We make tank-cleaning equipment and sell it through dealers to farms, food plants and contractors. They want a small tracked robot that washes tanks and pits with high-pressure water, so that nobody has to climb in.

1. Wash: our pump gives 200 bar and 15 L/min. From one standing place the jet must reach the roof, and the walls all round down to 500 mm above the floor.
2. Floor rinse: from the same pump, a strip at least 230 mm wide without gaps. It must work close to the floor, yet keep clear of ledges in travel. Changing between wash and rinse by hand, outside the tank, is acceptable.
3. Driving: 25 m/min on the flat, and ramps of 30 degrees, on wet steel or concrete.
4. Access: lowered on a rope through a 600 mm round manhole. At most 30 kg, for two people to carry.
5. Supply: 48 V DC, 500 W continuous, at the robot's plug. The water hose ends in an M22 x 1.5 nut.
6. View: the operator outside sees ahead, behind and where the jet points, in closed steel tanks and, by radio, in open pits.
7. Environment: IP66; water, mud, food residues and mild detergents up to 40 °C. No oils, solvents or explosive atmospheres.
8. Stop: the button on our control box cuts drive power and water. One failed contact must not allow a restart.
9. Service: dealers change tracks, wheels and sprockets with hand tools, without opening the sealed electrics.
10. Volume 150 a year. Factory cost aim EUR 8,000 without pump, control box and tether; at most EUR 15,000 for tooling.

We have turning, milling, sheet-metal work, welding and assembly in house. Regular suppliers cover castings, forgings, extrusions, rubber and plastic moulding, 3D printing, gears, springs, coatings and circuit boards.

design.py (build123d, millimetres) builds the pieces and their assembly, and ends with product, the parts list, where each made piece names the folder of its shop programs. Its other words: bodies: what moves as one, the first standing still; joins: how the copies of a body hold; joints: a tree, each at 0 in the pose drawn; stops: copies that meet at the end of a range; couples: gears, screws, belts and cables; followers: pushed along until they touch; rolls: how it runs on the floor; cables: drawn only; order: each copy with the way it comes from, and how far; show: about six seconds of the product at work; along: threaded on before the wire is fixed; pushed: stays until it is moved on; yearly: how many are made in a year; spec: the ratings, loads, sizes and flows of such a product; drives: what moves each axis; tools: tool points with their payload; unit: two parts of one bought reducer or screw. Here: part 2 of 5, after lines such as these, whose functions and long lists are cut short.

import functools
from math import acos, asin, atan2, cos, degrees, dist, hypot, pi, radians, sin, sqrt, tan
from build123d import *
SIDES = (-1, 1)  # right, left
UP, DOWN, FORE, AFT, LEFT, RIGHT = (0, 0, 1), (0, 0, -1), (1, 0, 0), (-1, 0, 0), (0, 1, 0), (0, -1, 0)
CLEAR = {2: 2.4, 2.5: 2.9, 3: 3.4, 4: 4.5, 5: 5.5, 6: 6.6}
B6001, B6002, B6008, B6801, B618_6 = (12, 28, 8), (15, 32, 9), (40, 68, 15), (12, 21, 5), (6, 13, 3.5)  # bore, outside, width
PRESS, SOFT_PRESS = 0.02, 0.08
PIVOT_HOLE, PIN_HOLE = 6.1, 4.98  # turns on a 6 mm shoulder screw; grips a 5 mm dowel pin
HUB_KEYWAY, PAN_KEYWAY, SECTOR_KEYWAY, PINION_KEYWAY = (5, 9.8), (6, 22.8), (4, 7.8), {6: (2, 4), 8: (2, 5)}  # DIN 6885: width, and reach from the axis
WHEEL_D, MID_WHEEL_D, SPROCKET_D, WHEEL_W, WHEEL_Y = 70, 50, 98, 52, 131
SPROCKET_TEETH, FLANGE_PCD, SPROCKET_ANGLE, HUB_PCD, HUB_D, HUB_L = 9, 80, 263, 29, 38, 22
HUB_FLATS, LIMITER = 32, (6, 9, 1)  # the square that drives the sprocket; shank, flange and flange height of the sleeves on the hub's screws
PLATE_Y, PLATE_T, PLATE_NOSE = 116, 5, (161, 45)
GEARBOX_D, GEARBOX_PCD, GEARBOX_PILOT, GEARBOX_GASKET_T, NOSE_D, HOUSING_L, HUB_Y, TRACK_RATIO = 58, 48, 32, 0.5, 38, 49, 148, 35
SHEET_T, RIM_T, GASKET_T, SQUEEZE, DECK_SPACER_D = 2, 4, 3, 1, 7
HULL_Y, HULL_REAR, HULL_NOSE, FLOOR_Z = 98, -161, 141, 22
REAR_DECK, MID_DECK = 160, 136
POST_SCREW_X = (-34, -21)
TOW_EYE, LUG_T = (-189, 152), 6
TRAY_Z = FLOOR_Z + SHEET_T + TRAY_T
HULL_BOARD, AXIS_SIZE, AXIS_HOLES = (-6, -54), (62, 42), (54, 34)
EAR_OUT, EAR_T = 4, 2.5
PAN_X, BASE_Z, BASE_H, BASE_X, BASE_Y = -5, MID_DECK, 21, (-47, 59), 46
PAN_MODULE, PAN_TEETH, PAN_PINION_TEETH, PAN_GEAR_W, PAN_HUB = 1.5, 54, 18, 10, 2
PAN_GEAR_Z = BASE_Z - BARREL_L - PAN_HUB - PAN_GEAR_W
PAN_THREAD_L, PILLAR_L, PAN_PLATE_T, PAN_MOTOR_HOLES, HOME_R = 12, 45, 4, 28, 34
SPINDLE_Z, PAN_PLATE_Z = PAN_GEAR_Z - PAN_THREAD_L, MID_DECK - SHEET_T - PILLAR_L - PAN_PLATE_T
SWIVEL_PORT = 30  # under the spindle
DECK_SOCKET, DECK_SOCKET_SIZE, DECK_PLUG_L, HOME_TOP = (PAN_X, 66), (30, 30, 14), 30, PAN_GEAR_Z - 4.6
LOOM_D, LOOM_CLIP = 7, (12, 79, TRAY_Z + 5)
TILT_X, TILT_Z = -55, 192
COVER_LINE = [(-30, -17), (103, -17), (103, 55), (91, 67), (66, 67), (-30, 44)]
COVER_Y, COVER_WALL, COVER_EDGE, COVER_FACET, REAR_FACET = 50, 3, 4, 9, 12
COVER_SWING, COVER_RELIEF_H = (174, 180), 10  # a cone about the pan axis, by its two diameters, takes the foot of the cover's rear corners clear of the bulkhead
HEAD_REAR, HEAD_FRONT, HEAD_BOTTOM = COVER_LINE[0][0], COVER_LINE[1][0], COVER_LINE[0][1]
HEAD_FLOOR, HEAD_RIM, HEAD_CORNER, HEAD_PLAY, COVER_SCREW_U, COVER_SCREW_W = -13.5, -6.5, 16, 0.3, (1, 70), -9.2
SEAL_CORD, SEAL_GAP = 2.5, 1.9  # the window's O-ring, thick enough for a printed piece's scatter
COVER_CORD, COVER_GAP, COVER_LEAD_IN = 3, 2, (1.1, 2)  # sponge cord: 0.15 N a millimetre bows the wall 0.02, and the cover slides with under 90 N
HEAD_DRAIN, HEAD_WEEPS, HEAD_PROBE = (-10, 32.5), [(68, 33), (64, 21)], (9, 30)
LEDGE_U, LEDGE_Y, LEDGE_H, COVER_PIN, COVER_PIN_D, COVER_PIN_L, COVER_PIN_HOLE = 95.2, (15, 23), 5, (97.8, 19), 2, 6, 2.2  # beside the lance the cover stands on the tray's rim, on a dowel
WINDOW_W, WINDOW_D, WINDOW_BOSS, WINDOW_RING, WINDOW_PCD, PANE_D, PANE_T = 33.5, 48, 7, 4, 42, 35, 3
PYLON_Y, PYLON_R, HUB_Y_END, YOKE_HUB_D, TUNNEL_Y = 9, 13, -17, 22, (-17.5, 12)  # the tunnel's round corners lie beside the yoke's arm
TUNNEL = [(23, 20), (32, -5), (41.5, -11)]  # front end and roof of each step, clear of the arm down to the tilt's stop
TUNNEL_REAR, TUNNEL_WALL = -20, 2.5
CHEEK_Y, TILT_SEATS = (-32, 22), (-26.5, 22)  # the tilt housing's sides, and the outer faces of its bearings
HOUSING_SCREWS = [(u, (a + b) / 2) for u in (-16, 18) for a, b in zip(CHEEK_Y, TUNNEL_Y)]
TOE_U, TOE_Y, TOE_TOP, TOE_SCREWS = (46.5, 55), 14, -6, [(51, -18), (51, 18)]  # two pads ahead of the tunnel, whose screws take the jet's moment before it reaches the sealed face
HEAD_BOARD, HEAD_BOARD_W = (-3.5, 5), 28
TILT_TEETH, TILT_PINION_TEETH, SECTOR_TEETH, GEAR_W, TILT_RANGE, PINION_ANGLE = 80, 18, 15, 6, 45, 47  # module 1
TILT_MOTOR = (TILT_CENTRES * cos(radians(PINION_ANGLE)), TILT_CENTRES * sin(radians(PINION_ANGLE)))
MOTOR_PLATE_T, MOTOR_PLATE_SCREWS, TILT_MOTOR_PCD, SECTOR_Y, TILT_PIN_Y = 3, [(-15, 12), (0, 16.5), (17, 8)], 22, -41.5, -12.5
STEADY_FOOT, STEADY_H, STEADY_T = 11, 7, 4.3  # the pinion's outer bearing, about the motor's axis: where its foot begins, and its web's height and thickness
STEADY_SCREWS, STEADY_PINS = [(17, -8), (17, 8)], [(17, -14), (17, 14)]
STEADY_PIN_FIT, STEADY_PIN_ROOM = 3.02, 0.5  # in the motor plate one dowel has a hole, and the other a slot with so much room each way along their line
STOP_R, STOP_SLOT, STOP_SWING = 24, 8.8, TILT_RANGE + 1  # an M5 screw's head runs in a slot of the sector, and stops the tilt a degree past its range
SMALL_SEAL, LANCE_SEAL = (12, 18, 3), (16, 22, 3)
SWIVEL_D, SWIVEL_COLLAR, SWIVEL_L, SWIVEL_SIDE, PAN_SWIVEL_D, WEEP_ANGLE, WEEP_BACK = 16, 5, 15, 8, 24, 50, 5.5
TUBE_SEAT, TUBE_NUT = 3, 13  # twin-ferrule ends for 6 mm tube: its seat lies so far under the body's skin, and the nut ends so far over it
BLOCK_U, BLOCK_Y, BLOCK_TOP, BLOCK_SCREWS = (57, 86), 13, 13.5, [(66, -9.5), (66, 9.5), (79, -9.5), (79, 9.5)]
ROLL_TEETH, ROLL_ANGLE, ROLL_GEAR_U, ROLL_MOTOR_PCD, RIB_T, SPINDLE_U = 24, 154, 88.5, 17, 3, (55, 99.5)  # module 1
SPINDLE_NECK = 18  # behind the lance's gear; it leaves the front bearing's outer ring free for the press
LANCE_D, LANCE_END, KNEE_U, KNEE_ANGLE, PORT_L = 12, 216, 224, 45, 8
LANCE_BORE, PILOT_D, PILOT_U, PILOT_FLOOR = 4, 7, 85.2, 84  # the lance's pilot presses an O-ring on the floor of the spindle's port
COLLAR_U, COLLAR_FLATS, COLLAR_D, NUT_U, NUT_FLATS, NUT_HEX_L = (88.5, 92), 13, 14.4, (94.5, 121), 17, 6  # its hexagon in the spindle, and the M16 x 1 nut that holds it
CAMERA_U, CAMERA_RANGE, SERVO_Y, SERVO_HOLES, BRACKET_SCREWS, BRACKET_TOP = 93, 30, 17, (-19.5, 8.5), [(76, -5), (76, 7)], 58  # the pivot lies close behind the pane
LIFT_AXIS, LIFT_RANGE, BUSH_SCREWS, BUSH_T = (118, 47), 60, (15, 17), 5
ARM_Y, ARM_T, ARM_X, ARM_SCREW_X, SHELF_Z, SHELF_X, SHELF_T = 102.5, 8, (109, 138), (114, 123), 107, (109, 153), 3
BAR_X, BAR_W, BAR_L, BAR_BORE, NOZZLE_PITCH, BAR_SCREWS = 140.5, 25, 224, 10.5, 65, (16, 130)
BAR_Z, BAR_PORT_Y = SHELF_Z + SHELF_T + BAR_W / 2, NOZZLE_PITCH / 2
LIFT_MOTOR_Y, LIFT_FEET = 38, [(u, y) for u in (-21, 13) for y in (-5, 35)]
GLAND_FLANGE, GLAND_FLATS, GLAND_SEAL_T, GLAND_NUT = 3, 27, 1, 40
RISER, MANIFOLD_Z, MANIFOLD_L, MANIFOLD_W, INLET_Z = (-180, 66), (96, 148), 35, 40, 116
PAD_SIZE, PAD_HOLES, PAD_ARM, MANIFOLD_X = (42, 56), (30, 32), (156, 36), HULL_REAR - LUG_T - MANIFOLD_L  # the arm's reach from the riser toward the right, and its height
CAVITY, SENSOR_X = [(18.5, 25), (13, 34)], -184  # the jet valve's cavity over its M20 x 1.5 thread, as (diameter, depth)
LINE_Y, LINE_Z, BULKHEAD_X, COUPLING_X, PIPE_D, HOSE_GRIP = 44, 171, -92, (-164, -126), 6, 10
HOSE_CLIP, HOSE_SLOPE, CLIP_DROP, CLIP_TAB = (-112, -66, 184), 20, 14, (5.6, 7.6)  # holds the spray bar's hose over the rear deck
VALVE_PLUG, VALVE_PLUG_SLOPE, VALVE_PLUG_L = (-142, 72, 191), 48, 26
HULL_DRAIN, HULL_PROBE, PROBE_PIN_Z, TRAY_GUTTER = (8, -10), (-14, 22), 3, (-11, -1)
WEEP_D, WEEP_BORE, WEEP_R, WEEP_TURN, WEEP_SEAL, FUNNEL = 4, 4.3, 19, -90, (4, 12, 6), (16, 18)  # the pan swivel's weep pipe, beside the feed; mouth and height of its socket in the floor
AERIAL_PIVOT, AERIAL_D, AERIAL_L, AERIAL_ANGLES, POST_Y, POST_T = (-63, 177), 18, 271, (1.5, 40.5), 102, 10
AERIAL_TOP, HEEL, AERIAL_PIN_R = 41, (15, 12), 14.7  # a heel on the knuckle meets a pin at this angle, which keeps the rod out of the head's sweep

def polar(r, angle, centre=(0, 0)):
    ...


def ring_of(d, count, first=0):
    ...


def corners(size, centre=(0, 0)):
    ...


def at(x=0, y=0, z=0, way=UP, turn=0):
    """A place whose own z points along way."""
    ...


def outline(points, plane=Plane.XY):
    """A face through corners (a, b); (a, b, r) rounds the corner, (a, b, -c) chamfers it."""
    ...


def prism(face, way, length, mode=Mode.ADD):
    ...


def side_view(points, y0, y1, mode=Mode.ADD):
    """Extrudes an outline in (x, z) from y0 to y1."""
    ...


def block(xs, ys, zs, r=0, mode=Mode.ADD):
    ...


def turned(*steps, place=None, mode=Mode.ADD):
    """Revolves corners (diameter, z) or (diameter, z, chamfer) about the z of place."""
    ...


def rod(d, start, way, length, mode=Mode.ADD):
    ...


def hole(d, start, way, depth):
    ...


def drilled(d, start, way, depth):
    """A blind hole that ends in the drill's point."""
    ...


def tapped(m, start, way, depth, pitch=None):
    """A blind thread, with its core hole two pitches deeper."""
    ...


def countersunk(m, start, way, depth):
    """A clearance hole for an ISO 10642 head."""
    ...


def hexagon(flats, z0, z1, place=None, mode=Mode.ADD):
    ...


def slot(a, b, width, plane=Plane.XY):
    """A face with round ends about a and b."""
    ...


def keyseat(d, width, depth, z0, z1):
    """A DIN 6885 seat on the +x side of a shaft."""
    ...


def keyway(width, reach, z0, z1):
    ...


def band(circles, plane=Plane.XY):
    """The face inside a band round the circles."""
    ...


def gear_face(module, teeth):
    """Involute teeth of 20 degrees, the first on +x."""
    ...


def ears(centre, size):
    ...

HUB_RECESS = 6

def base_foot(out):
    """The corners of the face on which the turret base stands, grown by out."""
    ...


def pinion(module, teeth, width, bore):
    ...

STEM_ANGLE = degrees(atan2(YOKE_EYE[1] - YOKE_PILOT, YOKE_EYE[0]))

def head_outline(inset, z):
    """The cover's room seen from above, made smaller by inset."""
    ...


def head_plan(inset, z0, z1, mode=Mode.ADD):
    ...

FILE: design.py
def make_head_cover():
    """Two ledges and a dowel bring its front back to the same place on the tray at each refit, and with it the lance's seal"""
    (rear, bottom), (front, _), (_, brow), _, _, (_, nape) = COVER_LINE
    with BuildPart() as room:
        with BuildSketch(Plane.XZ):
            add(outline([(rear - 5, bottom - 5), (front + 5, bottom - 5), (front + 5, brow - 5), *COVER_LINE[3:5], (rear - 5, nape - 1.2)]))
            offset(amount=-COVER_WALL, kind=Kind.INTERSECTION)
        extrude(amount=COVER_Y, both=True)
        head_plan(0, bottom - 1, 80, Mode.INTERSECT)
    with BuildPart() as p:
        side_view([*COVER_LINE[:2], (*COVER_LINE[2], 6), (*COVER_LINE[3], 6), (*COVER_LINE[4], 30), (*COVER_LINE[5], 6)], -COVER_Y, COVER_Y)
        fillet([e for e in p.edges() if abs(e.center().Y) > COVER_Y - 0.1 and e.center().Z > bottom + 1], COVER_EDGE)
        for s in SIDES:
            a, b, c = Vector(front - COVER_FACET, s * COVER_Y, bottom), Vector(front, s * (COVER_Y - COVER_FACET), bottom), Vector(front, s * COVER_Y, nape + 12)
            split(bisect_by=Plane(a, z_dir=(b - a).cross(c - a) * s))
            a, b, c = Vector(rear, s * (COVER_Y - REAR_FACET), bottom), Vector(rear + REAR_FACET, s * COVER_Y, bottom), Vector(rear, s * COVER_Y, nape + 16)
            split(bisect_by=Plane(a, z_dir=(b - a).cross(c - a) * s))
        turned((COVER_SWING[0], bottom), (COVER_SWING[1], bottom), (COVER_SWING[1], bottom + COVER_RELIEF_H), place=Pos(PAN_X - TILT_X, 0, 0), mode=Mode.SUBTRACT)
        rod(WINDOW_D, (front - 6, 0, WINDOW_W), FORE, 6 + WINDOW_BOSS)
        rod(LANCE_SEAL[1] + 6, (front - 1, 0, 0), FORE, 5)
        add(room.part, mode=Mode.SUBTRACT)
        loft([head_outline(-COVER_LEAD_IN[0], bottom), head_outline(0, bottom + COVER_LEAD_IN[1])], mode=Mode.SUBTRACT)
        for s in SIDES:
            block((LEDGE_U, front - 1), sorted(s * y for y in LEDGE_Y), (HEAD_RIM, HEAD_RIM + LEDGE_H))
        # a taper leads the dowel into a push fit, which leaves the seal 0.1 off at most
        turned((0, 0), (COVER_PIN_D + 1.2, 0), (COVER_PIN_HOLE, 1.2), (COVER_PIN_HOLE, LEDGE_H), (0, LEDGE_H), place=Pos(*COVER_PIN, HEAD_RIM), mode=Mode.SUBTRACT)
        for spot in BRACKET_SCREWS:
            rod(7, (*spot, BRACKET_TOP), UP, 7)
            hole(1.7, (*spot, BRACKET_TOP), UP, 5.5)
        face = front + WINDOW_BOSS
        hole(PANE_D - 7, (face, 0, WINDOW_W), AFT, 12)
        hole(PANE_D + 0.5, (face, 0, WINDOW_W), AFT, PANE_T + SEAL_GAP)
        for y, w in ring_of(WINDOW_PCD, 4, 45):
            hole(1.7, (face, y, WINDOW_W + w), AFT, 7.5)
        hole(LANCE_SEAL[1] + 0.6, (face, 0, 0), AFT, WINDOW_BOSS - 4 + LANCE_SEAL[2])  # the seal comes in on the lance's nut, with the cover screwed down, and is so centred while its glue sets
        hole(LANCE_SEAL[0] + 1.5, (front + 4, 0, 0), AFT, 8)
        for u in COVER_SCREW_U:
            hole(CLEAR[3], (u, -COVER_Y, COVER_SCREW_W), LEFT, 2 * COVER_Y)
    return p.part


def make_window():
    with BuildPart() as p:
        rod(PANE_D, (0, 0, 0), UP, PANE_T)
    return p.part


def make_window_ring():
    with BuildPart() as p:
        turned((PANE_D - 4, 0), (WINDOW_D, 0), (WINDOW_D, WINDOW_RING, 0.6), (PANE_D + 2, WINDOW_RING), (PANE_D - 4, 1))
        for spot in ring_of(WINDOW_PCD, 4, 45):
            hole(2.4, (*spot, 0), UP, WINDOW_RING)
    return p.part


HEAD_GROOVE, SEAL_DEPTH, HEAD_WALL = (-15.4, -11.9), COVER_GAP - HEAD_PLAY, 3.8
RIM_NOTCH = (9, -10.6)  # half width and floor of the gap that passes the lance's spindle


def make_head_tray():
    """The head's floor; the cover slides over the cord in its edge, and its screws lie above that cord, on sealing washers"""
    with BuildPart() as p:
        head_plan(HEAD_PLAY, HEAD_BOTTOM, HEAD_GROOVE[0])
        head_plan(HEAD_PLAY + SEAL_DEPTH, *HEAD_GROOVE)
        head_plan(HEAD_PLAY, HEAD_GROOVE[1], HEAD_RIM)
        head_plan(HEAD_PLAY + HEAD_WALL, HEAD_FLOOR, HEAD_RIM, Mode.SUBTRACT)
        block((BLOCK_U[1], HEAD_FRONT), (-RIM_NOTCH[0], RIM_NOTCH[0]), (RIM_NOTCH[1], HEAD_RIM), mode=Mode.SUBTRACT)
        for u in COVER_SCREW_U:
            hole(3, (u, -COVER_Y, COVER_SCREW_W), LEFT, 2 * COVER_Y)
        block((TUNNEL_REAR, TUNNEL[-1][0]), TUNNEL_Y, (HEAD_BOTTOM, HEAD_FLOOR), 3.2, Mode.SUBTRACT)
        for spot in HOUSING_SCREWS + TOE_SCREWS + BLOCK_SCREWS:
            countersunk(3, (*spot, HEAD_BOTTOM), UP, HEAD_FLOOR - HEAD_BOTTOM)
        hole(COVER_PIN_D + PRESS, (*COVER_PIN, HEAD_RIM), DOWN, COVER_PIN_L / 2)
        drilled(COVER_PIN_D - 0.2, (*COVER_PIN, HEAD_RIM), DOWN, COVER_PIN_L / 2 + 1)
        for d, spot in [(12, HEAD_DRAIN)] + [(5, s) for s in HEAD_WEEPS]:
            hole(d, (*spot, HEAD_BOTTOM), UP, HEAD_FLOOR - HEAD_BOTTOM)
    return p.part


HEAD_BOARD_POSTS = corners(AXIS_HOLES[::-1], HEAD_BOARD)
HOUSING_TOP, LEAD_EXIT = TUNNEL[0][1] + TUNNEL_WALL, (-3, 14)
BOARD_PLATE_SCREWS, TILT_STOP, SECTOR_HUB_D = [(-8, -28.5), (-8, 16), (6, 16)], polar(STOP_R, PINION_ANGLE), 20
DRIFT_PLUG = (6, 0.75, 10)  # thread, pitch and head


def make_tilt_housing():
    """Arches over the yoke's arm and keeps the wash out of the head; it is bedded on the tray with flange sealant.
    A plugged hole in its roof lets a punch drive the tilt pin out downward"""
    seat, deep, (end, low) = B6801[1] - PRESS, B6801[2] + SMALL_SEAL[2] + 0.2, TUNNEL[-1]
    with BuildPart() as p:
        for front, roof in TUNNEL:
            block((TUNNEL_REAR - TUNNEL_WALL, front + TUNNEL_WALL), CHEEK_Y, (HEAD_FLOOR, roof + TUNNEL_WALL))
        block((end, TOE_U[1]), CHEEK_Y, (HEAD_FLOOR, low + TUNNEL_WALL))
        for s, cheek in zip(SIDES, CHEEK_Y):
            block(TOE_U, sorted((s * TOE_Y, cheek)), (HEAD_FLOOR, TOE_TOP))
        for front, roof in TUNNEL:
            block((TUNNEL_REAR, front), TUNNEL_Y, (HEAD_FLOOR, roof), 4.2, Mode.SUBTRACT)
        hole(SECTOR_HUB_D + 3, (0, CHEEK_Y[0], 0), LEFT, TILT_SEATS[0] - CHEEK_Y[0])
        for y, inside, way in zip(TILT_SEATS, TUNNEL_Y, (LEFT, RIGHT)):
            turned((0, 0), (seat + 0.6, 0), (seat, 0.3), (seat, B6801[2]), (SMALL_SEAL[1], B6801[2]), (SMALL_SEAL[1], deep), (13, deep),
                   (13, abs(y - inside)), (0, abs(y - inside)), place=at(0, y, 0, way), mode=Mode.SUBTRACT)
        tapped(5, (TILT_STOP[0], CHEEK_Y[0], TILT_STOP[1]), LEFT, 8.5)
        for spot in HOUSING_SCREWS:
            tapped(3, (*spot, HEAD_FLOOR), UP, 7.5)
        for spot in TOE_SCREWS:
            tapped(3, (*spot, HEAD_FLOOR), UP, 5.3)
        hole(DRIFT_PLUG[0], (0, TILT_PIN_Y, HOUSING_TOP), DOWN, TUNNEL_WALL)
        for u, w in MOTOR_PLATE_SCREWS:
            tapped(3, (u, CHEEK_Y[0], w), LEFT, 6)
        for spot in BOARD_PLATE_SCREWS:
            tapped(3, (*spot, HOUSING_TOP), DOWN, 7.5)
        hole(7, (TUNNEL[0][0] + TUNNEL_WALL, *LEAD_EXIT), AFT, TUNNEL_WALL)
    return p.part


def make_board_carrier():
    """Carries the head's axis board on the tilt housing. One screw stands on an ear beside the board, so that no head lies under a socket's pins"""
    (u, y), (length, width), ear = HEAD_BOARD, AXIS_SIZE, BOARD_PLATE_SCREWS[0][0]
    with BuildPart() as p:
        block((u - width / 2, u + width / 2), (y - length / 2, y + length / 2), (0, 2), 3)
        block((ear - 5, ear + 5), (CHEEK_Y[0] + 0.3, y), (0, 2), 2)
        for spot in HEAD_BOARD_POSTS:
            rod(7, (*spot, 2), UP, HEAD_BOARD_W - HOUSING_TOP - 2)
            hole(1.7, (*spot, 0), UP, HEAD_BOARD_W - HOUSING_TOP)
        for spot in BOARD_PLATE_SCREWS:
            hole(CLEAR[3], (*spot, 0), UP, 2)
        hole(DRIFT_PLUG[2] + 1, (0, TILT_PIN_Y, 0), UP, 2)
    return p.part


def by_motor(spots):
    return [(TILT_MOTOR[0] + u, TILT_MOTOR[1] + w) for u, w in spots]


STEADY_HOLE, STEADY_SLOT = by_motor(STEADY_PINS)[0], by_motor([polar(STEADY_PIN_ROOM, s * 90, STEADY_PINS[1]) for s in SIDES])


def make_tilt_motor_plate():
    """Drawn in (u, w); a hole places the pinion's steady, and a slot clocks it"""
    with BuildPart() as p:
        prism(band([((-14, -7), 6), ((14, -7), 6), *((spot, 4.5) for spot in by_motor(STEADY_PINS)), (TILT_MOTOR, 16), ((-14, 15), 6)]), UP, MOTOR_PLATE_T)
        cuts = [(SECTOR_HUB_D + 1, (0, 0)), (16, TILT_MOTOR), (CLEAR[5], TILT_STOP), (STEADY_PIN_FIT, STEADY_HOLE)]
        for d, spot in cuts + [(CLEAR[3], s) for s in by_motor(STEADY_SCREWS)]:
            hole(d, (*spot, 0), UP, MOTOR_PLATE_T)
        prism(slot(*STEADY_SLOT, STEADY_PIN_FIT), UP, MOTOR_PLATE_T, Mode.SUBTRACT)
        for spot in MOTOR_PLATE_SCREWS + by_motor(ring_of(TILT_MOTOR_PCD, 4)):
            countersunk(3, (*spot, MOTOR_PLATE_T), DOWN, MOTOR_PLATE_T)
    return p.part


def make_pinion_steady():
    """Dowelled to the motor plate, it reaches over the tilt pinion; its 618/6 bearing takes 135 of the 234 N on the teeth, and all overhang off the gearhead"""
    top = STEADY_H + STEADY_T
    with BuildPart() as p:
        prism(band([((0, 0), 9), *((spot, 4.5) for spot in STEADY_PINS)]), UP, top)
        block((-20, STEADY_FOOT), (-20, 20), (0, STEADY_H), mode=Mode.SUBTRACT)
        seat, floor = B618_6[1] - PRESS / 2, STEADY_H + B618_6[2]
        turned((0, STEADY_H), (seat + 0.6, STEADY_H), (seat, STEADY_H + 0.3), (seat, floor), (11, floor), (11, top), (0, top), mode=Mode.SUBTRACT)
        for spot in STEADY_SCREWS:
            tapped(3, (*spot, 0), UP, 8)
        for spot in STEADY_PINS:
            hole(3 - PRESS, (*spot, 0), UP, top)
    return p.part


def sector_outline(r):
    half = 180 * SECTOR_TEETH / TILT_TEETH
    rim = [polar(r, k * half) for k in (-1, 0, 1)]
    boss = SECTOR_HUB_D / 2 + 1
    touch = half + degrees(acos(boss / r))
    hub = [polar(boss, a) for a in (touch, 180, -touch)]
    return Face(Wire([Edge.make_three_point_arc(*rim), Edge.make_line(rim[2], hub[0]), Edge.make_three_point_arc(*hub), Edge.make_line(hub[2], rim[0])]))


SECTOR_L = TILT_SEATS[0] - SECTOR_Y - 0.2  # the end play of the head on its shaft


def sector_blank():
    with BuildPart() as p:
        prism(sector_outline(TILT_TEETH / 2 + 1), UP, GEAR_W)
        rod(SECTOR_HUB_D, (0, 0, GEAR_W), UP, SECTOR_L - GEAR_W - 0.5)
        rod(14.8, (0, 0, GEAR_W), UP, SECTOR_L - GEAR_W)
        hole(12, (0, 0, 0), UP, SECTOR_L)
        with BuildSketch():
            SlotArc(Edge.make_circle(STOP_R, start_angle=-STOP_SWING / 2, end_angle=STOP_SWING / 2), STOP_SLOT)
        extrude(amount=GEAR_W, mode=Mode.SUBTRACT)
    return p.part


def make_tilt_sector():
    with BuildPart() as p:
        add(sector_blank())
        prism(gear_face(1, TILT_TEETH), UP, SECTOR_L, Mode.INTERSECT)
        keyway(*SECTOR_KEYWAY, 0, SECTOR_L)
    return p.part


def make_tilt_pinion():
    return pinion(1, TILT_PINION_TEETH, GEAR_W, 6)


SECTOR_ANGLE = PINION_ANGLE + TILT_RANGE / 2
TILT_KEY_L = 14  # 4 x 4 with square ends: the jet's 7.9 N m press its flank with 63 MPa, and retaining compound shares the load
TILT_KEY = (SECTOR_Y - 3, SECTOR_Y + TILT_KEY_L + 2.2)
TILT_PORT_WAY, TILT_PIN_WAY = (*polar(1, SECTOR_ANGLE - STEM_ANGLE + 180), 0), (*polar(1, SECTOR_ANGLE + 90), 0)


def make_tilt_shaft():
    """z runs across the robot. Water enters at the waist, whose ramps spare the yoke's O-rings, and leaves by the left end"""
    start, end = SECTOR_Y, CHEEK_Y[1]
    with BuildPart() as p:
        turned((0, start), (11.98, start, 0.5), (11.98, -3.8), (10.8, -2.3), (10.8, 2.3), (11.98, 3.8), (11.98, end, 0.5), (0, end))
        tapped(4, (0, 0, start), UP, 9.5)
        drilled(5, (0, 0, end), DOWN, end + 2.5)
        tapped(8, (0, 0, end), DOWN, 8.5, 1)
        keyseat(12, 4, 2.5, *TILT_KEY)
        hole(4, (0, 0, 0), TILT_PORT_WAY, 7)
        hole(5, Vector(0, 0, TILT_PIN_Y) - Vector(TILT_PIN_WAY) * 7, TILT_PIN_WAY, 14)
    return p.part


ROLL_MOTOR = polar(ROLL_TEETH, ROLL_ANGLE)  # (y, w)


def make_lance_block():
    """Two 6801 bearings for the lance, and the flange of its motor; it is bedded on the tray with flange sealant"""
    (rear, front), seat, width, (y, w) = BLOCK_U, B6801[1] - PRESS, B6801[2], ROLL_MOTOR
    base = [(0.5 - BLOCK_Y, HEAD_FLOOR), (BLOCK_Y, HEAD_FLOOR), (BLOCK_Y, BLOCK_TOP)]
    with BuildPart() as p:
        prism(outline(base + [(-7, BLOCK_TOP), (0.5 - BLOCK_Y, 2.5)], Plane.YZ.offset(rear)), FORE, front - rear)
        prism(outline(base + [(y - 12, w + 14, 8), (y - 12, w - 9, 8)], Plane.YZ.offset(front)), AFT, RIB_T)
        turned((0, rear), (seat + 0.6, rear), (seat, rear + 0.3), (seat, rear + width), (17, rear + width), (17, front - width), (seat, front - width), (seat, front - 0.3),
               (seat + 0.6, front), (0, front), place=at(way=FORE), mode=Mode.SUBTRACT)
        hole(12, (front, y, w), AFT, RIB_T)
        for s in SIDES:
            hole(CLEAR[2], (front, y, w + s * ROLL_MOTOR_PCD / 2), AFT, RIB_T)
        for spot in BLOCK_SCREWS:
            tapped(3, (*spot, HEAD_FLOOR), UP, 5.5)
    return p.part


PORT_FLOOR = COLLAR_U[1] - 0.5


def spindle_blank():
    (start, end), (rear, front) = SPINDLE_U, BLOCK_U
    with BuildPart() as p:
        turned((LANCE_BORE, start), (12, start, 0.3), (12, rear - 1.1), (11.5, rear - 1.1), (11.5, rear), (12, rear), (12, front), (14.8, front), (14.8, front + 0.6),
               (SPINDLE_NECK, front + 0.6), (SPINDLE_NECK, ROLL_GEAR_U), (19.5, ROLL_GEAR_U), (19.5, end, 0.3),
               (16, end), (16, PORT_FLOOR + 1.5), (15, PORT_FLOOR + 1.5), (15, PORT_FLOOR), (PILOT_D, PORT_FLOOR), (PILOT_D, PILOT_FLOOR), (LANCE_BORE, PILOT_FLOOR))
        prism(Pos(0, 0, ROLL_GEAR_U) * (gear_face(1, ROLL_TEETH) - Face(Wire.make_circle(9))), UP, GEAR_W)
        tapped(8, (0, 0, start), UP, 8.5, 1)
    return p.part


def make_lance_spindle():
    """Hollow, with its gear cut on it and a hexagon socket that drives the lance; z runs along the lance"""
    with BuildPart() as p:
        add(spindle_blank())
        prism(outline([(*c, 1.6) for c in ring_of((COLLAR_FLATS + 0.1) / cos(pi / 6), 6)], Plane.XY.offset(COLLAR_U[0])), UP, PORT_FLOOR - COLLAR_U[0], Mode.SUBTRACT)
    return p.part


def make_roll_pinion():
    return pinion(1, ROLL_TEETH, GEAR_W, 6)


def make_lance():
    """Its hexagon sits in the spindle with the jet upward at the encoder's zero. It keeps its 12 mm up to that collar, and yields at 330 N across the knee; z runs as on the spindle."""
    (rear, front), end = COLLAR_U, LANCE_END
    with BuildPart() as p:
        turned((LANCE_BORE, PILOT_U), (PILOT_D - 0.05, PILOT_U, 0.2), (PILOT_D - 0.05, rear), (COLLAR_D, rear, 0.3), (COLLAR_D, front), (LANCE_D, front),
               (LANCE_D, end, 0.4), (8.6, end), (8.6, end + 2), (10, end + 2), (10, end + PORT_L, 0.8), (LANCE_BORE, end + PORT_L))
        hexagon(COLLAR_FLATS, PILOT_U, end + PORT_L, mode=Mode.INTERSECT)
    return p.part


def make_lance_nut():
    """Clamps the lance's collar and steadies its root; the cover's seal runs on it. It is undone from outside while a hand holds the knee, and carries no drive"""
    nose, (start, end), neck = COLLAR_U[1], NUT_U, NUT_U[1] - NUT_HEX_L
    with BuildPart() as p:
        turned((LANCE_D + 0.05, nose), (14.7, nose), (14.7, start), (LANCE_SEAL[0], start, 0.65), (LANCE_SEAL[0], neck), (19, neck), (19, end, 0.5), (LANCE_D + 0.05, end, 0.4))
        hexagon(NUT_FLATS, nose, end, mode=Mode.INTERSECT)
    return p.part


def make_camera_bracket():
    """Hangs under the cover's roof, and takes the camera's servo upright in its jaw"""
    low, high, front, inner = WINDOW_W + SERVO_HOLES[0] - 3, WINDOW_W + SERVO_HOLES[1] + 4, CAMERA_U + 4, SERVO_Y - 3.5
    rear, top = BRACKET_SCREWS[0][0] - 5, BRACKET_TOP
    with BuildPart() as p:
        block((rear, CAMERA_U - 7), (-10, SERVO_Y), (top - 2.5, top), 2)
        side_view([(rear, top), (rear, top - 6), (CAMERA_U - 12, low, 3), (front, low, 3), (front, high, 3), (CAMERA_U - 7, top)], inner, SERVO_Y)
        block((CAMERA_U - 6.2, front), (inner, SERVO_Y), (WINDOW_W - 17.2, WINDOW_W + 6.2), mode=Mode.SUBTRACT)
        for w in SERVO_HOLES:
            hole(1.7, (CAMERA_U, inner, WINDOW_W + w), LEFT, SERVO_Y - inner)
        for spot in BRACKET_SCREWS:
            hole(CLEAR[2], (*spot, top), DOWN, 2.5)
    return p.part


def pipe(first, second, r):
    """6 x 1 tube with one square bend: along x, then along y."""
    with BuildPart() as p:
        with BuildLine() as way:
            FilletPolyline((0, 0), (first, 0), (first, second), radius=r)
        with BuildSketch(Plane.YZ):
            Circle(PIPE_D / 2)
            Circle(PIPE_D / 2 - 1, mode=Mode.SUBTRACT)
        sweep(path=way.line)
    return p.part


PIPE_IN = SWIVEL_D / 2 - TUBE_SEAT  # the head pipe's ends lie so far from the axes of its swivels
TILT_PORT_Y, LANCE_PORT_U = CHEEK_Y[1] + SWIVEL_COLLAR + SWIVEL_SIDE, SPINDLE_U[0] - SWIVEL_COLLAR - SWIVEL_SIDE
HEAD_PIPE = (LANCE_PORT_U - PIPE_IN, TILT_PORT_Y - PIPE_IN, 9)  # 21 mm of straight tube for the shorter end's nut and ferrules
FEED_TOP, FEED_ANGLE = REAR_DECK - 10, degrees(atan2(LINE_Y, BULKHEAD_X - PAN_X))
FEED_PIPE = (FEED_TOP - SPINDLE_Z + SWIVEL_PORT, hypot(LINE_Y, BULKHEAD_X - PAN_X) - PAN_SWIVEL_D / 2 + TUBE_SEAT, 18)


def make_head_pipe():
    return pipe(*HEAD_PIPE)


def make_feed_pipe():
    """Also keeps the pan swivel's body from turning."""
    return pipe(*FEED_PIPE)


HULL_WEEP, WEEP_Z = polar(WEEP_R, FEED_ANGLE + WEEP_TURN, (PAN_X, 0)), SPINDLE_Z - SWIVEL_PORT + WEEP_BACK
ELBOW_SEAT, ELBOW_L = 6, 16  # under the leak port's axis: the pipe's end, and the nut's
WEEP_L = WEEP_Z - ELBOW_SEAT - FLOOR_Z


def make_weep_pipe():
    """4 x 0.5 tube: what passes the pan swivel's seal falls straight out under the hull"""
    with BuildPart() as p:
        rod(WEEP_D, (0, 0, 0), UP, WEEP_L)
        hole(WEEP_D - 1, (0, 0, 0), UP, WEEP_L)
    return p.part


def make_weep_socket():
    """Welded in the floor. Its 60 degree funnel leads the weep pipe into a lip seal as the deck comes down"""
    (mouth, high), (_, seat, deep), bore = FUNNEL, WEEP_SEAL, WEEP_BORE
    with BuildPart() as p:
        turned((seat, 0, 0.3), (mouth, 0, 0.4), (mouth, SHEET_T), (mouth + 3, SHEET_T, 0.4), (mouth + 3, high, 0.4), (mouth, high),
               (bore, high - (mouth - bore) / 2 / tan(pi / 6)), (bore, deep), (seat, deep))
    return p.part


# ---------------------------------------------------------------- lifting frame, riser, aerial posts

LIFT_SHAFT_D, LIFT_PIN_Y, LIFT_RING_Y = 11.95, LIFT_MOTOR_Y - 4, HULL_Y - 3
LIFT_END_GAP = 1.5


def make_lift_shaft():
    end = PLATE_Y - LIFT_END_GAP
    grooves = [step for s in SIDES for y in [s * LIFT_RING_Y] for step in ((LIFT_SHAFT_D, y - 1), (9.6, y - 1), (9.6, y + 1), (LIFT_SHAFT_D, y + 1))]
    with BuildPart() as p:
        turned((0, -end), (LIFT_SHAFT_D, -end, 0.8), *grooves, (LIFT_SHAFT_D, end, 0.8), (0, end))
        for s in SIDES:
            hole(4, (-7, 0, s * (ARM_Y + ARM_T / 2)), FORE, 14)
        hole(4, (0, -7, LIFT_PIN_Y), LEFT, 14)
    return p.part


def make_shaft_gland():
    """M20 x 1.5 through the hull's wall, lined up by the shaft and tightened on a flat seal by its hexagon; the shaft's O-ring runs in its bore"""
    with BuildPart() as p:
        turned((12, -13, 0.8), (20, -13, 1), (20, 0), (30, 0), (30, GLAND_FLANGE, 0.5), (12, GLAND_FLANGE, 0.8))
        hexagon(GLAND_FLATS, -13, GLAND_FLANGE, mode=Mode.INTERSECT)
    return p.part


def make_shaft_gland_nut():
    """Square, so that the hull's nose keeps it from turning and it needs no spanner"""
    with BuildPart() as p:
        block(*[(-GLAND_NUT / 2, GLAND_NUT / 2)] * 2, (0, LUG_T), 2)
        hole(20, (0, 0, 0), UP, LUG_T)
    return p.part


def make_lift_bush():
    """The glands carry the shaft; this bush takes its end thrust, and a knock on the arms."""
    with BuildPart() as p:
        turned((12.6, 0, 0.5), (32, 0, 0.3), (32, BUSH_T, 0.3), (12.6, BUSH_T, 0.5))
        for spot in corners(BUSH_SCREWS):
            hole(4, (*spot, 0), UP, BUSH_T)
    return p.part


def make_lift_arm():
    """Drawn in (x, z) about the lift axis."""
    top, (a, b) = SHELF_Z - LIFT_AXIS[1], (x - LIFT_AXIS[0] for x in ARM_X)
    with BuildPart() as p:
        prism(outline([(-12, -12, 11.5), (10.5, -12, 11.5), (b, top), (a, top)]), UP, ARM_T)
        hole(12, (0, 0, 0), UP, ARM_T)
        hole(4, (-15, 0, ARM_T / 2), FORE, 30)
        for x in ARM_SCREW_X:
            tapped(4, (x - LIFT_AXIS[0], top, ARM_T / 2), RIGHT, 10.5)
    return p.part


def make_spray_shelf():
    with BuildPart() as p:
        block(SHELF_X, (-BAR_L / 2, BAR_L / 2), (0, SHELF_T), 3)
        for spot in corners(BAR_SCREWS, (BAR_X, 0)) + [(x, s * (ARM_Y + ARM_T / 2)) for x in ARM_SCREW_X for s in SIDES]:
            hole(CLEAR[4], (*spot, 0), UP, SHELF_T)
    return p.part


NOZZLE_Y = [(k - 1.5) * NOZZLE_PITCH for k in range(4)]


def make_spray_bar():
    half = BAR_W / 2
    with BuildPart() as p:
        block((-half, half), (-BAR_L / 2, BAR_L / 2), (-half, half))
        hole(BAR_BORE, (0, -BAR_L / 2, 0), LEFT, BAR_L)
        for s in SIDES:
            hole(12, (0, s * BAR_L / 2, 0), (0, -s, 0), 10.5)
        for x, y in [(half, y) for y in NOZZLE_Y] + [(-half, BAR_PORT_Y)]:
            hole(8, (x, y, 0), (-x, 0, 0), half - 1)
        for spot in corners(BAR_SCREWS):
            tapped(4, (*spot, -half), UP, 6.2)
    return p.part

def make_manifold():
    """The water comes in behind, M14 x 1.5, passes the sensor's port and the jet valve, and leaves by the riser; its origin is on the riser's axis at the inlet"""
    rear, (low, high) = MANIFOLD_X - RISER[0], (z - INLET_Z for z in MANIFOLD_Z)
    front = rear + MANIFOLD_L
    with BuildPart() as p:
        block((rear, front), (-MANIFOLD_W / 2, MANIFOLD_W / 2), (low, high))
        for d, depth in CAVITY + [(20, 13.5), (8, high - low)]:
            hole(d, (0, 0, low), UP, depth)
        for start, way in (((0, 0, high), DOWN), ((rear, 0, 0), FORE)):
            tapped(14, start, way, 10.5, 1.5)
        tapped(10, (SENSOR_X - RISER[0], -MANIFOLD_W / 2, 0), LEFT, 9, 1)
        for spot in corners(PAD_HOLES):
            hole(CLEAR[4], (rear, *spot), FORE, MANIFOLD_L)
    return p.part


CLIP_SCREW = polar(CLIP_DROP, -90 - HOSE_SLOPE, (HOSE_CLIP[0], HOSE_CLIP[2]))


def make_hose_post():
    """Welded on the deck; drawn in (x, z) about the screw of the hose's clip"""
    low = REAR_DECK - CLIP_SCREW[1]
    with BuildPart() as p:
        prism(outline([(-11, low), (11, low), (6, 6, 5), (-6, 6, 5)]), UP, LUG_T)
        hole(4, (0, 0, 0), UP, LUG_T)
    return p.part


POST_FOOT = 8
AERIAL_PIN = polar(AERIAL_PIN_R, -AERIAL_TOP - degrees(asin((HEEL[1] + 5) / 2 / AERIAL_PIN_R)))


def make_aerial_post():
    """Drawn in (x, z) about the aerial's pivot; two of the deck's screws hold it."""
    low, (a, b) = MID_DECK - AERIAL_PIVOT[1], (x - AERIAL_PIVOT[0] for x in POST_SCREW_X)
    with BuildPart() as p:
        prism(outline([(a - 20, low), (b + 6, low), (b + 6, low + POST_FOOT, 1), (a - 8, low + POST_FOOT, 3.2), (7, 8, 6.5), (-8.5, 8, 6.5)]), UP, POST_T)
        hole(PIVOT_HOLE, (0, 0, 0), UP, POST_T)
        hole(PIN_HOLE, (*AERIAL_PIN, 0), UP, POST_T)
        for x in (a, b):
            hole(CLEAR[4], (x, low, POST_T / 2), LEFT, POST_FOOT)
    return p.part


# ---------------------------------------------------------------- standard parts

def make_screw(kind, m, length):
    """ISO 4762 cap, ISO 7380 button, ISO 10642 countersunk, ISO 4026 set, or a pan-head tapping screw."""
    tip = [(0, -length), (m, -length, 0.1 * m)]
    cap, button = {2: 3.8, 3: 5.5, 4: 7, 5: 8.5}.get(m), {3: 5.7, 4: 7.6, 5: 9.5, 6: 10.5}.get(m)
    with BuildPart() as p:
        if kind == "ISO4762":
            turned(*tip, (m, 0), (cap, 0), (cap, m, 0.08 * m), (0, m))
        elif kind == "ISO7380":
            with BuildSketch(Plane.XZ):
                with BuildLine():
                    Polyline((0.2 * button, 0.55 * m), (0, 0.55 * m), (0, -length), (0.4 * m, -length), (m / 2, 0.1 * m - length), (m / 2, 0), (button / 2, 0), (button / 2, 0.1 * m))
                    ThreePointArc((button / 2, 0.1 * m), (0.37 * button, 0.38 * m), (0.2 * button, 0.55 * m))
                make_face()
            revolve(axis=Axis.Z)
        elif kind == "ISO10642":
            turned(*tip, (m, -0.62 * m), (2.24 * m, 0), (0, 0))
        elif kind == "ISO4026":
            turned(*tip, (m, 0), (0, 0))
        else:
            turned((0, -length), (0.4, -length), (m, 0.8 * m - length), (m, 0), (1.9 * m, 0), (1.9 * m, 0.8 * m, 0.25 * m), (0, 0.8 * m))
        top = p.part.bounding_box().max.Z
        hexagon((0.8 if kind == "ISO4762" else 0.5) * m, top - 0.4 * m, top, mode=Mode.SUBTRACT)
    return p.part


def make_nut(m, flats, high, collar=0):
    with BuildPart() as p:
        hexagon(flats, 0, high)
        if collar:
            rod(0.93 * flats, (0, 0, high), UP, collar)
        hole(m, (0, 0, 0), UP, high + collar)
    return p.part


def make_ring(bore, outside, high):
    with BuildPart() as p:
        turned((bore, 0), (outside, 0), (outside, high), (bore, high))
    return p.part


def make_bearing(bore, outside, width):
    """The inner and the outer ring."""
    race = bore + 0.32 * (outside - bore)
    return make_ring(bore, race, width), make_ring(race + 0.6, outside, width)


def make_lip_seal(bore, outside, high):
    web = 0.3 * high
    with BuildPart() as p:
        turned((bore + 1, 0), (outside, 0), (outside, high), (outside - 1.6, high), (outside - 1.6, web), (bore + 2.6, web), (bore + 1.6, high), (bore, 0.7 * high))
    return p.part


def make_o_ring(bore, cord):
    with BuildPart() as p:
        Torus((bore + cord) / 2, cord / 2)
    return p.part


def make_laid_ring(plan, cord):
    """A cord that is laid round a face with rounded corners."""
    with BuildPart() as p:
        way = plan.outer_wire()
        with BuildSketch(Plane(way @ 0, z_dir=way % 0)):
            Circle(cord / 2)
        sweep(path=way)
    return p.part


def make_cover_seal():
    return make_laid_ring(head_outline(COVER_GAP / 2, 0), COVER_CORD)


def make_base_seal():
    return make_laid_ring(outline(base_foot(1)), 2)


def make_shoulder_screw(shoulder):
    """ISO 7379, 6 mm on M5; the shoulder ends at z = 0."""
    with BuildPart() as p:
        turned((0, -9.5), (5, -9.5, 0.5), (5, 0), (5.98, 0), (5.98, shoulder), (10, shoulder), (10, shoulder + 4.5, 0.4), (0, shoulder + 4.5))
        hexagon(3, shoulder + 2, shoulder + 4.5, mode=Mode.SUBTRACT)
    return p.part


def make_tilt_key():
    """DIN 6885 B, along z; it stands on x = 0."""
    with BuildPart() as p:
        block((0, 4), (-2, 2), (0, TILT_KEY_L))
    return p.part


def make_key(width, length):
    """DIN 6885 A, along z; it stands on x = 0."""
    with BuildPart() as p:
        prism(slot((0, width / 2), (0, length - width / 2), width, Plane.YZ), FORE, width)
    return p.part


def make_circlip(groove, outside):
    with BuildPart() as p:
        add(make_ring(groove, outside, 1))
        block((0, outside), (-1, 1), (0, 1), mode=Mode.SUBTRACT)
    return p.part


def make_pin(d, length, bore=0):
    with BuildPart() as p:
        turned((bore, 0), (d, 0, 0.3), (d, length, 0.3), (bore, length))
    return p.part


def make_weld_stud():
    """ISO 13918 PT, M4 x 12; it needs no hole in the sheet."""
    with BuildPart() as p:
        turned((0, 0), (5.5, 0), (5.5, 0.8), (4, 0.8), (4, 12, 0.4), (0, 12))
    return p.part


def make_limiter():
    (d, flange, high), web = LIMITER, WHEEL_Y + WHEEL_W - HUB_RECESS - HUB_Y - HUB_L
    with BuildPart() as p:
        turned((CLEAR[4], -web), (d, -web, 0.2), (d, 0), (flange, 0), (flange, high), (CLEAR[4], high))
    return p.part


def make_pillar():
    with BuildPart() as p:
        hexagon(8, 0, PILLAR_L)
        rod(4, (0, 0, PILLAR_L), UP, 10)
        hole(4, (0, 0, 0), UP, 10)
    return p.part


def make_ring_nut():
    """KM8, M40 x 1.5."""
    with BuildPart() as p:
        turned((40, 0), (58, 0, 2), (58, 9, 2), (40, 9))
        with PolarLocations(29, 4):
            Box(5, 6, 20, mode=Mode.SUBTRACT)
    return p.part


# ---------------------------------------------------------------- bought drives

def motor_shaft(d, start, end, key, key_from):
    """An output shaft with its fitted key."""
    rod(d - 0.03, (0, 0, start), UP, end - start)
    block((0, d / 2 + key / 2 - 0.1), (-key / 2, key / 2), (key_from, end))


def make_track_gearbox():
    with BuildPart() as p:
        turned((30.4, -42), (GEARBOX_D, -42, 1), (GEARBOX_D, 0, 0.5), (GEARBOX_PILOT - 0.05, 0), (GEARBOX_PILOT - 0.05, 6, 0.3), (20.4, 6), (20.4, -24), (44, -24), (44, -38), (30.4, -38))
        for spot in ring_of(GEARBOX_PCD, 4, 45):
            hole(4, (*spot, 0), DOWN, 12)
    return p.part


def make_track_output():
    """The planet carrier, with its hollow keyed shaft."""
    with BuildPart() as p:
        turned((12, 0.5), (20, 0.5), (20, -24.5), (43, -24.5), (43, -37.5), (10.6, -37.5), (10.6, -26), (0, -26), (0, -22), (12, -22))
        keyway(4, 7.8, -20, 0.5)
    return p.part


def make_track_stator():
    with BuildPart() as p:
        turned((8.4, -42), (60, -42, 1), (60, -74, 1), (8.4, -74), (8.4, -70), (40, -70), (40, -46), (8.4, -46))
        block((-8, 8), (27, 36), (-68, -52), 1.5)
    return p.part


def make_track_rotor():
    with BuildPart() as p:
        turned((0, -27), (10, -27), (10, -37), (8, -37), (8, -47), (39, -47), (39, -69), (8, -69), (8, -81), (34, -81), (34, -84), (0, -84))
    return p.part


def make_track_brake():
    with BuildPart() as p:
        turned((8.4, -74), (50, -74), (50, -91, 1.5), (0, -91), (0, -84.3), (35, -84.3), (35, -80.7), (8.4, -80.7))
    return p.part


def make_pan_motor():
    with BuildPart() as p:
        block((-20, 26), (-20, 20), (-30, 0), 3)
        turned((0, 26), (30, 26), (30, 78, 1), (26, 78), (26, 90, 1), (0, 90), place=at(0, 0, -15.5, FORE))
        block((80, 88), (0, 17), (-21, -10))
        rod(16, (0, 0, 0), UP, 3)
        hole(8.2, (0, 0, 3), DOWN, 25)
        for spot in corners((PAN_MOTOR_HOLES,) * 2):
            hole(4, (*spot, 0), DOWN, 9)
    return p.part


def make_pan_output():
    gear = PAN_GEAR_Z - PAN_PLATE_Z
    with BuildPart() as p:
        motor_shaft(8, -21.8, gear + PAN_GEAR_W, 2, gear)
        rod(11, (0, 0, gear), DOWN, gear - 3.2)
    return p.part


def make_tilt_motor():
    with BuildPart() as p:
        turned((6.2, 2), (16, 2), (16, 0), (28, 0, 0.5), (28, -38), (27, -38), (27, -70), (28, -70), (28, -78, 1), (0, -78), (0, -15), (6.2, -15))
        block((0, 18), (-5, 5), (-77, -70))
        for spot in ring_of(TILT_MOTOR_PCD, 4):
            hole(3, (*spot, 0), DOWN, 6.5)
    return p.part


def make_small_output(gear, journal=0):
    with BuildPart() as p:
        motor_shaft(6, -14.8, gear + GEAR_W, 2, gear)
        rod(5.97, (0, 0, gear), UP, GEAR_W + journal)
        rod(7.5, (0, 0, gear), DOWN, gear - 2.2)
    return p.part


def make_roll_motor():
    with BuildPart() as p:
        turned((6.2, 2), (12, 2), (12, 0), (22, 0, 0.3), (22, -27), (17, -27), (17, -56, 1), (0, -56), (0, -15), (6.2, -15))
        block((-4, 4), (0, 12), (-34, -28))
        for spot in ring_of(ROLL_MOTOR_PCD, 2, 90):
            hole(2, (*spot, 0), DOWN, 4.5)
    return p.part


def make_lift_motor():
    """A worm gearmotor with a hollow shaft and four feet; its origin is on that shaft, at its right face."""
    low = TRAY_Z - LIFT_AXIS[1]
    with BuildPart() as p:
        side_view([(-27, low), (17, low), (17, 19, 4), (-27, 19, 4)], 0, 30)
        turned((0, 27), (30, 27), (30, 80, 1), (26, 80), (26, 92, 1), (0, 92), place=at(0, 15, 2, AFT))
        block((-90, -82), (10, 20), (2, 19))
        for u, y in LIFT_FEET:
            block((u - 4, u + 4), (y - 5, y + 5), (low, low + EAR_T))
            hole(CLEAR[3], (u, y, low), UP, EAR_T)
        hole(18.2, (0, 0, 0), LEFT, 30)
    return p.part


def make_lift_output():
    with BuildPart() as p:
        turned((12, -8), (20, -8, 0.5), (20, -0.2), (18, -0.2), (18, 30), (12, 30))
        hole(4, (0, -11, LIFT_PIN_Y - LIFT_MOTOR_Y), LEFT, 22)
    return p.part


def make_servo():
    with BuildPart() as p:
        block((-17, 6), (-6, 6), (-18, 4))
        block((SERVO_HOLES[0] - 2.5, SERVO_HOLES[1] + 2.5), (-6, 6), (-2, 0))
        for u in SERVO_HOLES:
            hole(2.3, (u, 0, -2), UP, 2)
        hole(5, (0, 0, 4), DOWN, 6)
    return p.part


def make_head_camera():
    """19 mm camera with a wide lens; its side takes the servo's spline."""
    with BuildPart() as p:
        block((-8, 3.5), (-9.5, 9.5), (-9.5, 9.5), 1)
        turned((0, 3.5), (12, 3.5), (12, 7.5), (14, 7.5), (14, 11.5, 1), (9, 11.5), (0, 11), place=at(way=FORE))
        hole(4.8, (0, 9.5, 0), RIGHT, 4)
    return p.part


# ---------------------------------------------------------------- bought electrics

def make_module(size):
    """A potted unit with two ears and a row of keyed sockets"""
    length, width, high = size
    with BuildPart() as p:
        block((-length / 2, length / 2), (-width / 2, width / 2), (0, high), 2)
        block((-length / 2 - 2 * EAR_OUT, length / 2 + 2 * EAR_OUT), (-6, 6), (0, EAR_T), 2)
        for x, y in ears((0, 0), size):
            hole(CLEAR[3], (x, y, 0), UP, EAR_T)
        for k in (-1, 0, 1):
            block((k * length * 0.3 - length * 0.11, k * length * 0.3 + length * 0.11), (-4, 4), (high - 6, high), mode=Mode.SUBTRACT)
    return p.part


def make_deck_socket():
    """Gathers all the deck's leads; their crimped contacts click in after the leads are threaded through bores and grommets"""
    width, length, high = DECK_SOCKET_SIZE
    with BuildPart() as p:
        block((-length / 2, length / 2), (-width / 2, width / 2), (0, high), 2)
        block((-6, 6), (-width / 2 - 2 * EAR_OUT, width / 2 + 2 * EAR_OUT), (0, EAR_T), 2)
        for s in SIDES:
            hole(CLEAR[3], (0, s * (width / 2 + EAR_OUT), 0), UP, EAR_T)
        block((length / 2 - 10, length / 2), (2.5 - width / 2, width / 2 - 2.5), (2, high - 2), mode=Mode.SUBTRACT)
    return p.part


def make_deck_plug():
    """Ends the hull's loom; its origin is on the socket's mouth"""
    width, _, high = DECK_SOCKET_SIZE
    with BuildPart() as p:
        block((-9.8, 0), (2.6 - width / 2, width / 2 - 2.6), (2.1, high - 2.1))
        prism(outline([(0, -width / 2), (14, -width / 2, 3), (DECK_PLUG_L, -6, 2), (DECK_PLUG_L, 6, 2), (14, width / 2, 3), (0, width / 2)], Plane.XY.offset(1)), UP, high - 2)
    return p.part


def make_loom_clip():
    """Self-adhesive; the loom runs along x"""
    low = TRAY_Z - LOOM_CLIP[2]
    with BuildPart() as p:
        block((-9, 9), (-5, 5), (low, low + 1.5), 1)
        block((-4, 4), (-5, 5), (low, 5))
        hole(LOOM_D, (-9, 0, 0), FORE, 18)
    return p.part


def make_eye(d, length):
    """A sealed camera or lamp on an M12 x 1 neck, with its own seal under the flange."""
    with BuildPart() as p:
        turned((0, -10), (12, -10, 0.5), (12, 0), (d, 0), (d, length, 1), (d - 5, length), (d - 5, length - 1), (0, length - 1))
    return p.part


def make_home_switch():
    with BuildPart() as p:
        turned((0, -10), (6.5, -10, 0.5), (6.5, 0), (4, 0), (4, HOME_TOP - PAN_PLATE_Z), (0, HOME_TOP - PAN_PLATE_Z))
    return p.part


def make_vent():
    """Breather with a port for the leak test, M12 x 1."""
    with BuildPart() as p:
        turned((0, -9), (12, -9, 0.5), (12, 0), (19, 0), (19, 8), (16, 8), (16, 11), (20, 11), (20, 20, 3.5), (0, 20))
    return p.part


def make_cable_gland():
    with BuildPart() as p:
        turned((6.5, -8), (12, -8), (12, 5.5), (16.8, 5.5), (16.8, 17), (12, 22), (6.5, 22))
        hexagon(15, 0, 3.5)
        hole(6.5, (0, 0, 0), UP, 4)
    return p.part


def make_grommet(cable, wall):
    """It grips the cable, and its lip holds it in a 7 mm hole."""
    with BuildPart() as p:
        turned((cable, -wall - 1), (8, -wall - 1, 0.7), (8, -wall), (7, -wall), (7, 0), (10, 0), (10, 1.5, 0.5), (cable, 1.5))
    return p.part


def make_tether_socket():
    with BuildPart() as p:
        turned((0, -11), (16, -11, 0.5), (16, 0), (26, 0), (26, 4, 0.5), (22, 4), (22, 22), (20, 22), (20, 34), (0, 34))
    return p.part


def make_tether_plug():
    with BuildPart() as p:
        turned((20, 22), (28, 22, 1), (28, 46, 1.5), (21, 46), (21, 54), (25, 54, 1), (25, 84, 2.5), (13, 84), (10, 102), (0, 102), (0, 34), (20, 34))
    return p.part


def make_valve_plug():
    """The sealed in-line plug and socket of the jet valve's lead."""
    with BuildPart() as p:
        turned((0, 0), (5, 0), (9, 7), (9, 12), (10, 12, 0.4), (10, 18, 0.4), (9, 18), (9, VALVE_PLUG_L - 3), (5, VALVE_PLUG_L), (0, VALVE_PLUG_L))
    return p.part


def make_aerial():
    """A fibreglass rod on a knuckle, which has a heel and an M5 thread on its +y side; it points along -x."""
    with BuildPart() as p:
        turned((0, 0), (AERIAL_D - 1, 0), (AERIAL_D - 1, 12), (AERIAL_D, 12), (AERIAL_D, 50), (AERIAL_D - 0.6, 50), (AERIAL_D - 3, AERIAL_L, 2), (0, AERIAL_L), place=at(way=AFT))
        turned((0, -9.5), (AERIAL_D, -9.5, 0.5), (AERIAL_D, 9.5, 0.5), (0, 9.5), place=at(way=LEFT))
        block((0, HEEL[0]), (1.5, 9.5), (-HEEL[1] / 2, HEEL[1] / 2))
        hole(5, (0, 9.5, 0), RIGHT, 12)
    return p.part


# ---------------------------------------------------------------- bought water parts; their threads are set with sealant

def make_swivel_spindle(thread, grip, neck, core, port):
    """The threaded half of a swivel, with a captive face seal in its collar and a 13 mm hexagon; the body lies toward -z."""
    with BuildPart() as p:
        hexagon(13, -neck, -1)
        turned((0, grip), (thread, grip, 0.6), (thread, 0), (14.5, 0), (14.5, -1), (core, -1), (core, 2.5 - port), (0, 2.5 - port))
        hole(4, (0, 0, grip), DOWN, grip + port)
    return p.part


def make_swivel_body(d, neck, core, port, end, barbed=True):
    """The half with the side port, a twin-ferrule end for 6 mm tube, and with the leak port, a barb or M5, that leads off what passes the seal."""
    seat = d / 2 - TUBE_SEAT
    with BuildPart() as p:
        turned((0, -end), (d, -end, 0.8), (d, -neck, 0.5), (0, -neck))
        hexagon(14, d / 2 + 0.3, d / 2 + TUBE_NUT, at(0, 0, -port, FORE))
        rod(11, (0, 0, -port), FORE, d / 2 + 1)
        if barbed:
            rod(3, (0, 0, WEEP_BACK - port), (*polar(1, WEEP_ANGLE), 0), d / 2 + 4)
        else:
            rod(8, (0, 0, WEEP_BACK - port), (*polar(1, WEEP_TURN), 0), d / 2 + 1)
            hole(5, (*polar(d / 2 + 1, WEEP_TURN), WEEP_BACK - port), (*polar(-1, WEEP_TURN), 0), 5.5)
        hole(core + 0.06, (0, 0, -neck), DOWN, port - neck + 2.5)
        hole(4, (0, 0, -port), FORE, seat)
        hole(PIPE_D, (seat, 0, -port), FORE, TUBE_SEAT + TUBE_NUT)
    return p.part


def make_weep_elbow():
    """M5 banjo on its own sealing rings, with a compression end for 4 mm tube that points along x"""
    out = WEEP_R - PAN_SWIVEL_D / 2 - 1
    with BuildPart() as p:
        turned((0, -4), (5, -4, 0.5), (5, 0), (8, 0), (8, out + 4), (0, out + 4))
        hexagon(7, out + 4, out + 6)
        rod(7, (0, 0, out), FORE, ELBOW_SEAT + 2)
        hexagon(8, ELBOW_SEAT + 2, ELBOW_L, at(0, 0, out, FORE))
        hole(2.5, (0, 0, -4), UP, out + 5.5)
        hole(2.4, (0, 0, out), FORE, ELBOW_SEAT)
        hole(WEEP_D, (ELBOW_SEAT, 0, out), FORE, ELBOW_L)
    return p.part


def make_weep_nipple():
    """M5 on its own sealing ring, with a barb for 3 mm tube."""
    with BuildPart() as p:
        hexagon(8, 0, 3)
        turned((0, -7), (5, -7, 0.5), (5, 3), (3, 3), (3, 8, 0.4), (0, 8))
        hole(1.5, (0, 0, -7), UP, 15)
    return p.part


def make_drain_valve():
    """M12 x 1 from below, on its own sealing ring. It stands open and its shank is slotted down to the floor, so it needs no head of water;
    the side outlets baffle a jet, and a float inside shuts it when the robot wades"""
    with BuildPart() as p:
        hexagon(17, -7, 0)
        turned((0, 0), (12, 0), (12, 10, 0.5), (0, 10))
        hole(8, (0, 0, -5.5), UP, 16)
        hole(3.5, (0, -9, -3.5), LEFT, 18)
        block((-1.5, 1.5), (-7, 7), (SHEET_T - 0.5, 10), mode=Mode.SUBTRACT)
    return p.part


def make_drain_nut():
    """Its castles stand on the floor, and a gallery behind them feeds the drain's slots at any angle"""
    with BuildPart() as p:
        hexagon(19, 0, 7)
        hole(12, (0, 0, 0), UP, 7)
        hole(15, (0, 0, 0), UP, 2.5)
        with PolarLocations(9, 6, start_angle=30):
            Box(6, 4, 5, mode=Mode.SUBTRACT)
    return p.part


def make_leak_probe():
    """Two pins in a self-adhesive foot; they stand clear of the film that a drained floor keeps."""
    with BuildPart() as p:
        block((-5, 5), (-4, 4), (0, 4), 1)
        for s in SIDES:
            rod(1, (-5, 2 * s, PROBE_PIN_Z), AFT, 3)
    return p.part


def bend_of(angle):
    return sin(radians(angle)), 0, cos(radians(angle))


def make_knee():
    """Brass 45 degree elbow, M10 x 1 inside, with a 1/4 inch quick coupling; its origin is the knee."""
    back, way = LANCE_END - KNEE_U, bend_of(KNEE_ANGLE)
    with BuildPart() as p:
        rod(14, (0, 0, back), UP, -back)
        Sphere(7.4)
        turned((0, 0), (14, 0), (14, 9), (17, 9, 1), (17, 25, 1), (0, 25), place=at(way=way))
        hole(10, (0, 0, back), UP, PORT_L + 0.6)
        hole(5, (0, 0, 0), way, 25)
        turned((0, 13), (9.1, 13), (9.1, 19), (8.2, 19.5), (9.1, 20.5), (9.1, 25), (0, 25), place=at(way=way), mode=Mode.SUBTRACT)
    return p.part


def make_jet_nozzle():
    """0 degree tip on a 1/4 inch plug; the orifice is 1.3 mm."""
    with BuildPart() as p:
        turned((5, -12), (9, -12, 0.8), (9, -6.1), (8, -5.6), (8, -4.4), (9, -4), (9, 0), (15, 0), (15, 7), (20, 9), (20, 14, 1), (12, 17), (6, 17), (6, 12), (1.3, 12), (1.3, 9), (5, 6))
    return p.part


def make_fan_nozzle():
    """Four orifices of 0.65 mm pass what the lance's one does; lowered, their 65 degree fans are 69 wide on the floor, and overlap."""
    with BuildPart() as p:
        hexagon(11, 0, 4)
        turned((0, -6), (8, -6, 0.5), (8, 4), (8, 9, 2), (0, 9))
        turned((0, -6), (4, -6), (4, 4), (0.65, 6), (0.65, 9), (0, 9), mode=Mode.SUBTRACT)
        block((-0.6, 0.6), (-5, 5), (7.5, 9), mode=Mode.SUBTRACT)
    return p.part


def make_bar_plug():
    with BuildPart() as p:
        turned((0, -8), (12, -8, 0.8), (12, 0), (0, 0))
        hexagon(6, -4, 0, mode=Mode.SUBTRACT)
    return p.part


def make_drift_plug():
    """A blanking plug with its own O-ring under the head"""
    d, _, head = DRIFT_PLUG
    with BuildPart() as p:
        turned((0, -3.5), (d, -3.5, 0.5), (d, 0), (head, 0), (head, 2.5, 0.4), (0, 2.5))
        hexagon(3, 0, 2.5, mode=Mode.SUBTRACT)
    return p.part


BAR_KNEE, COUPLING_L = 7, 28
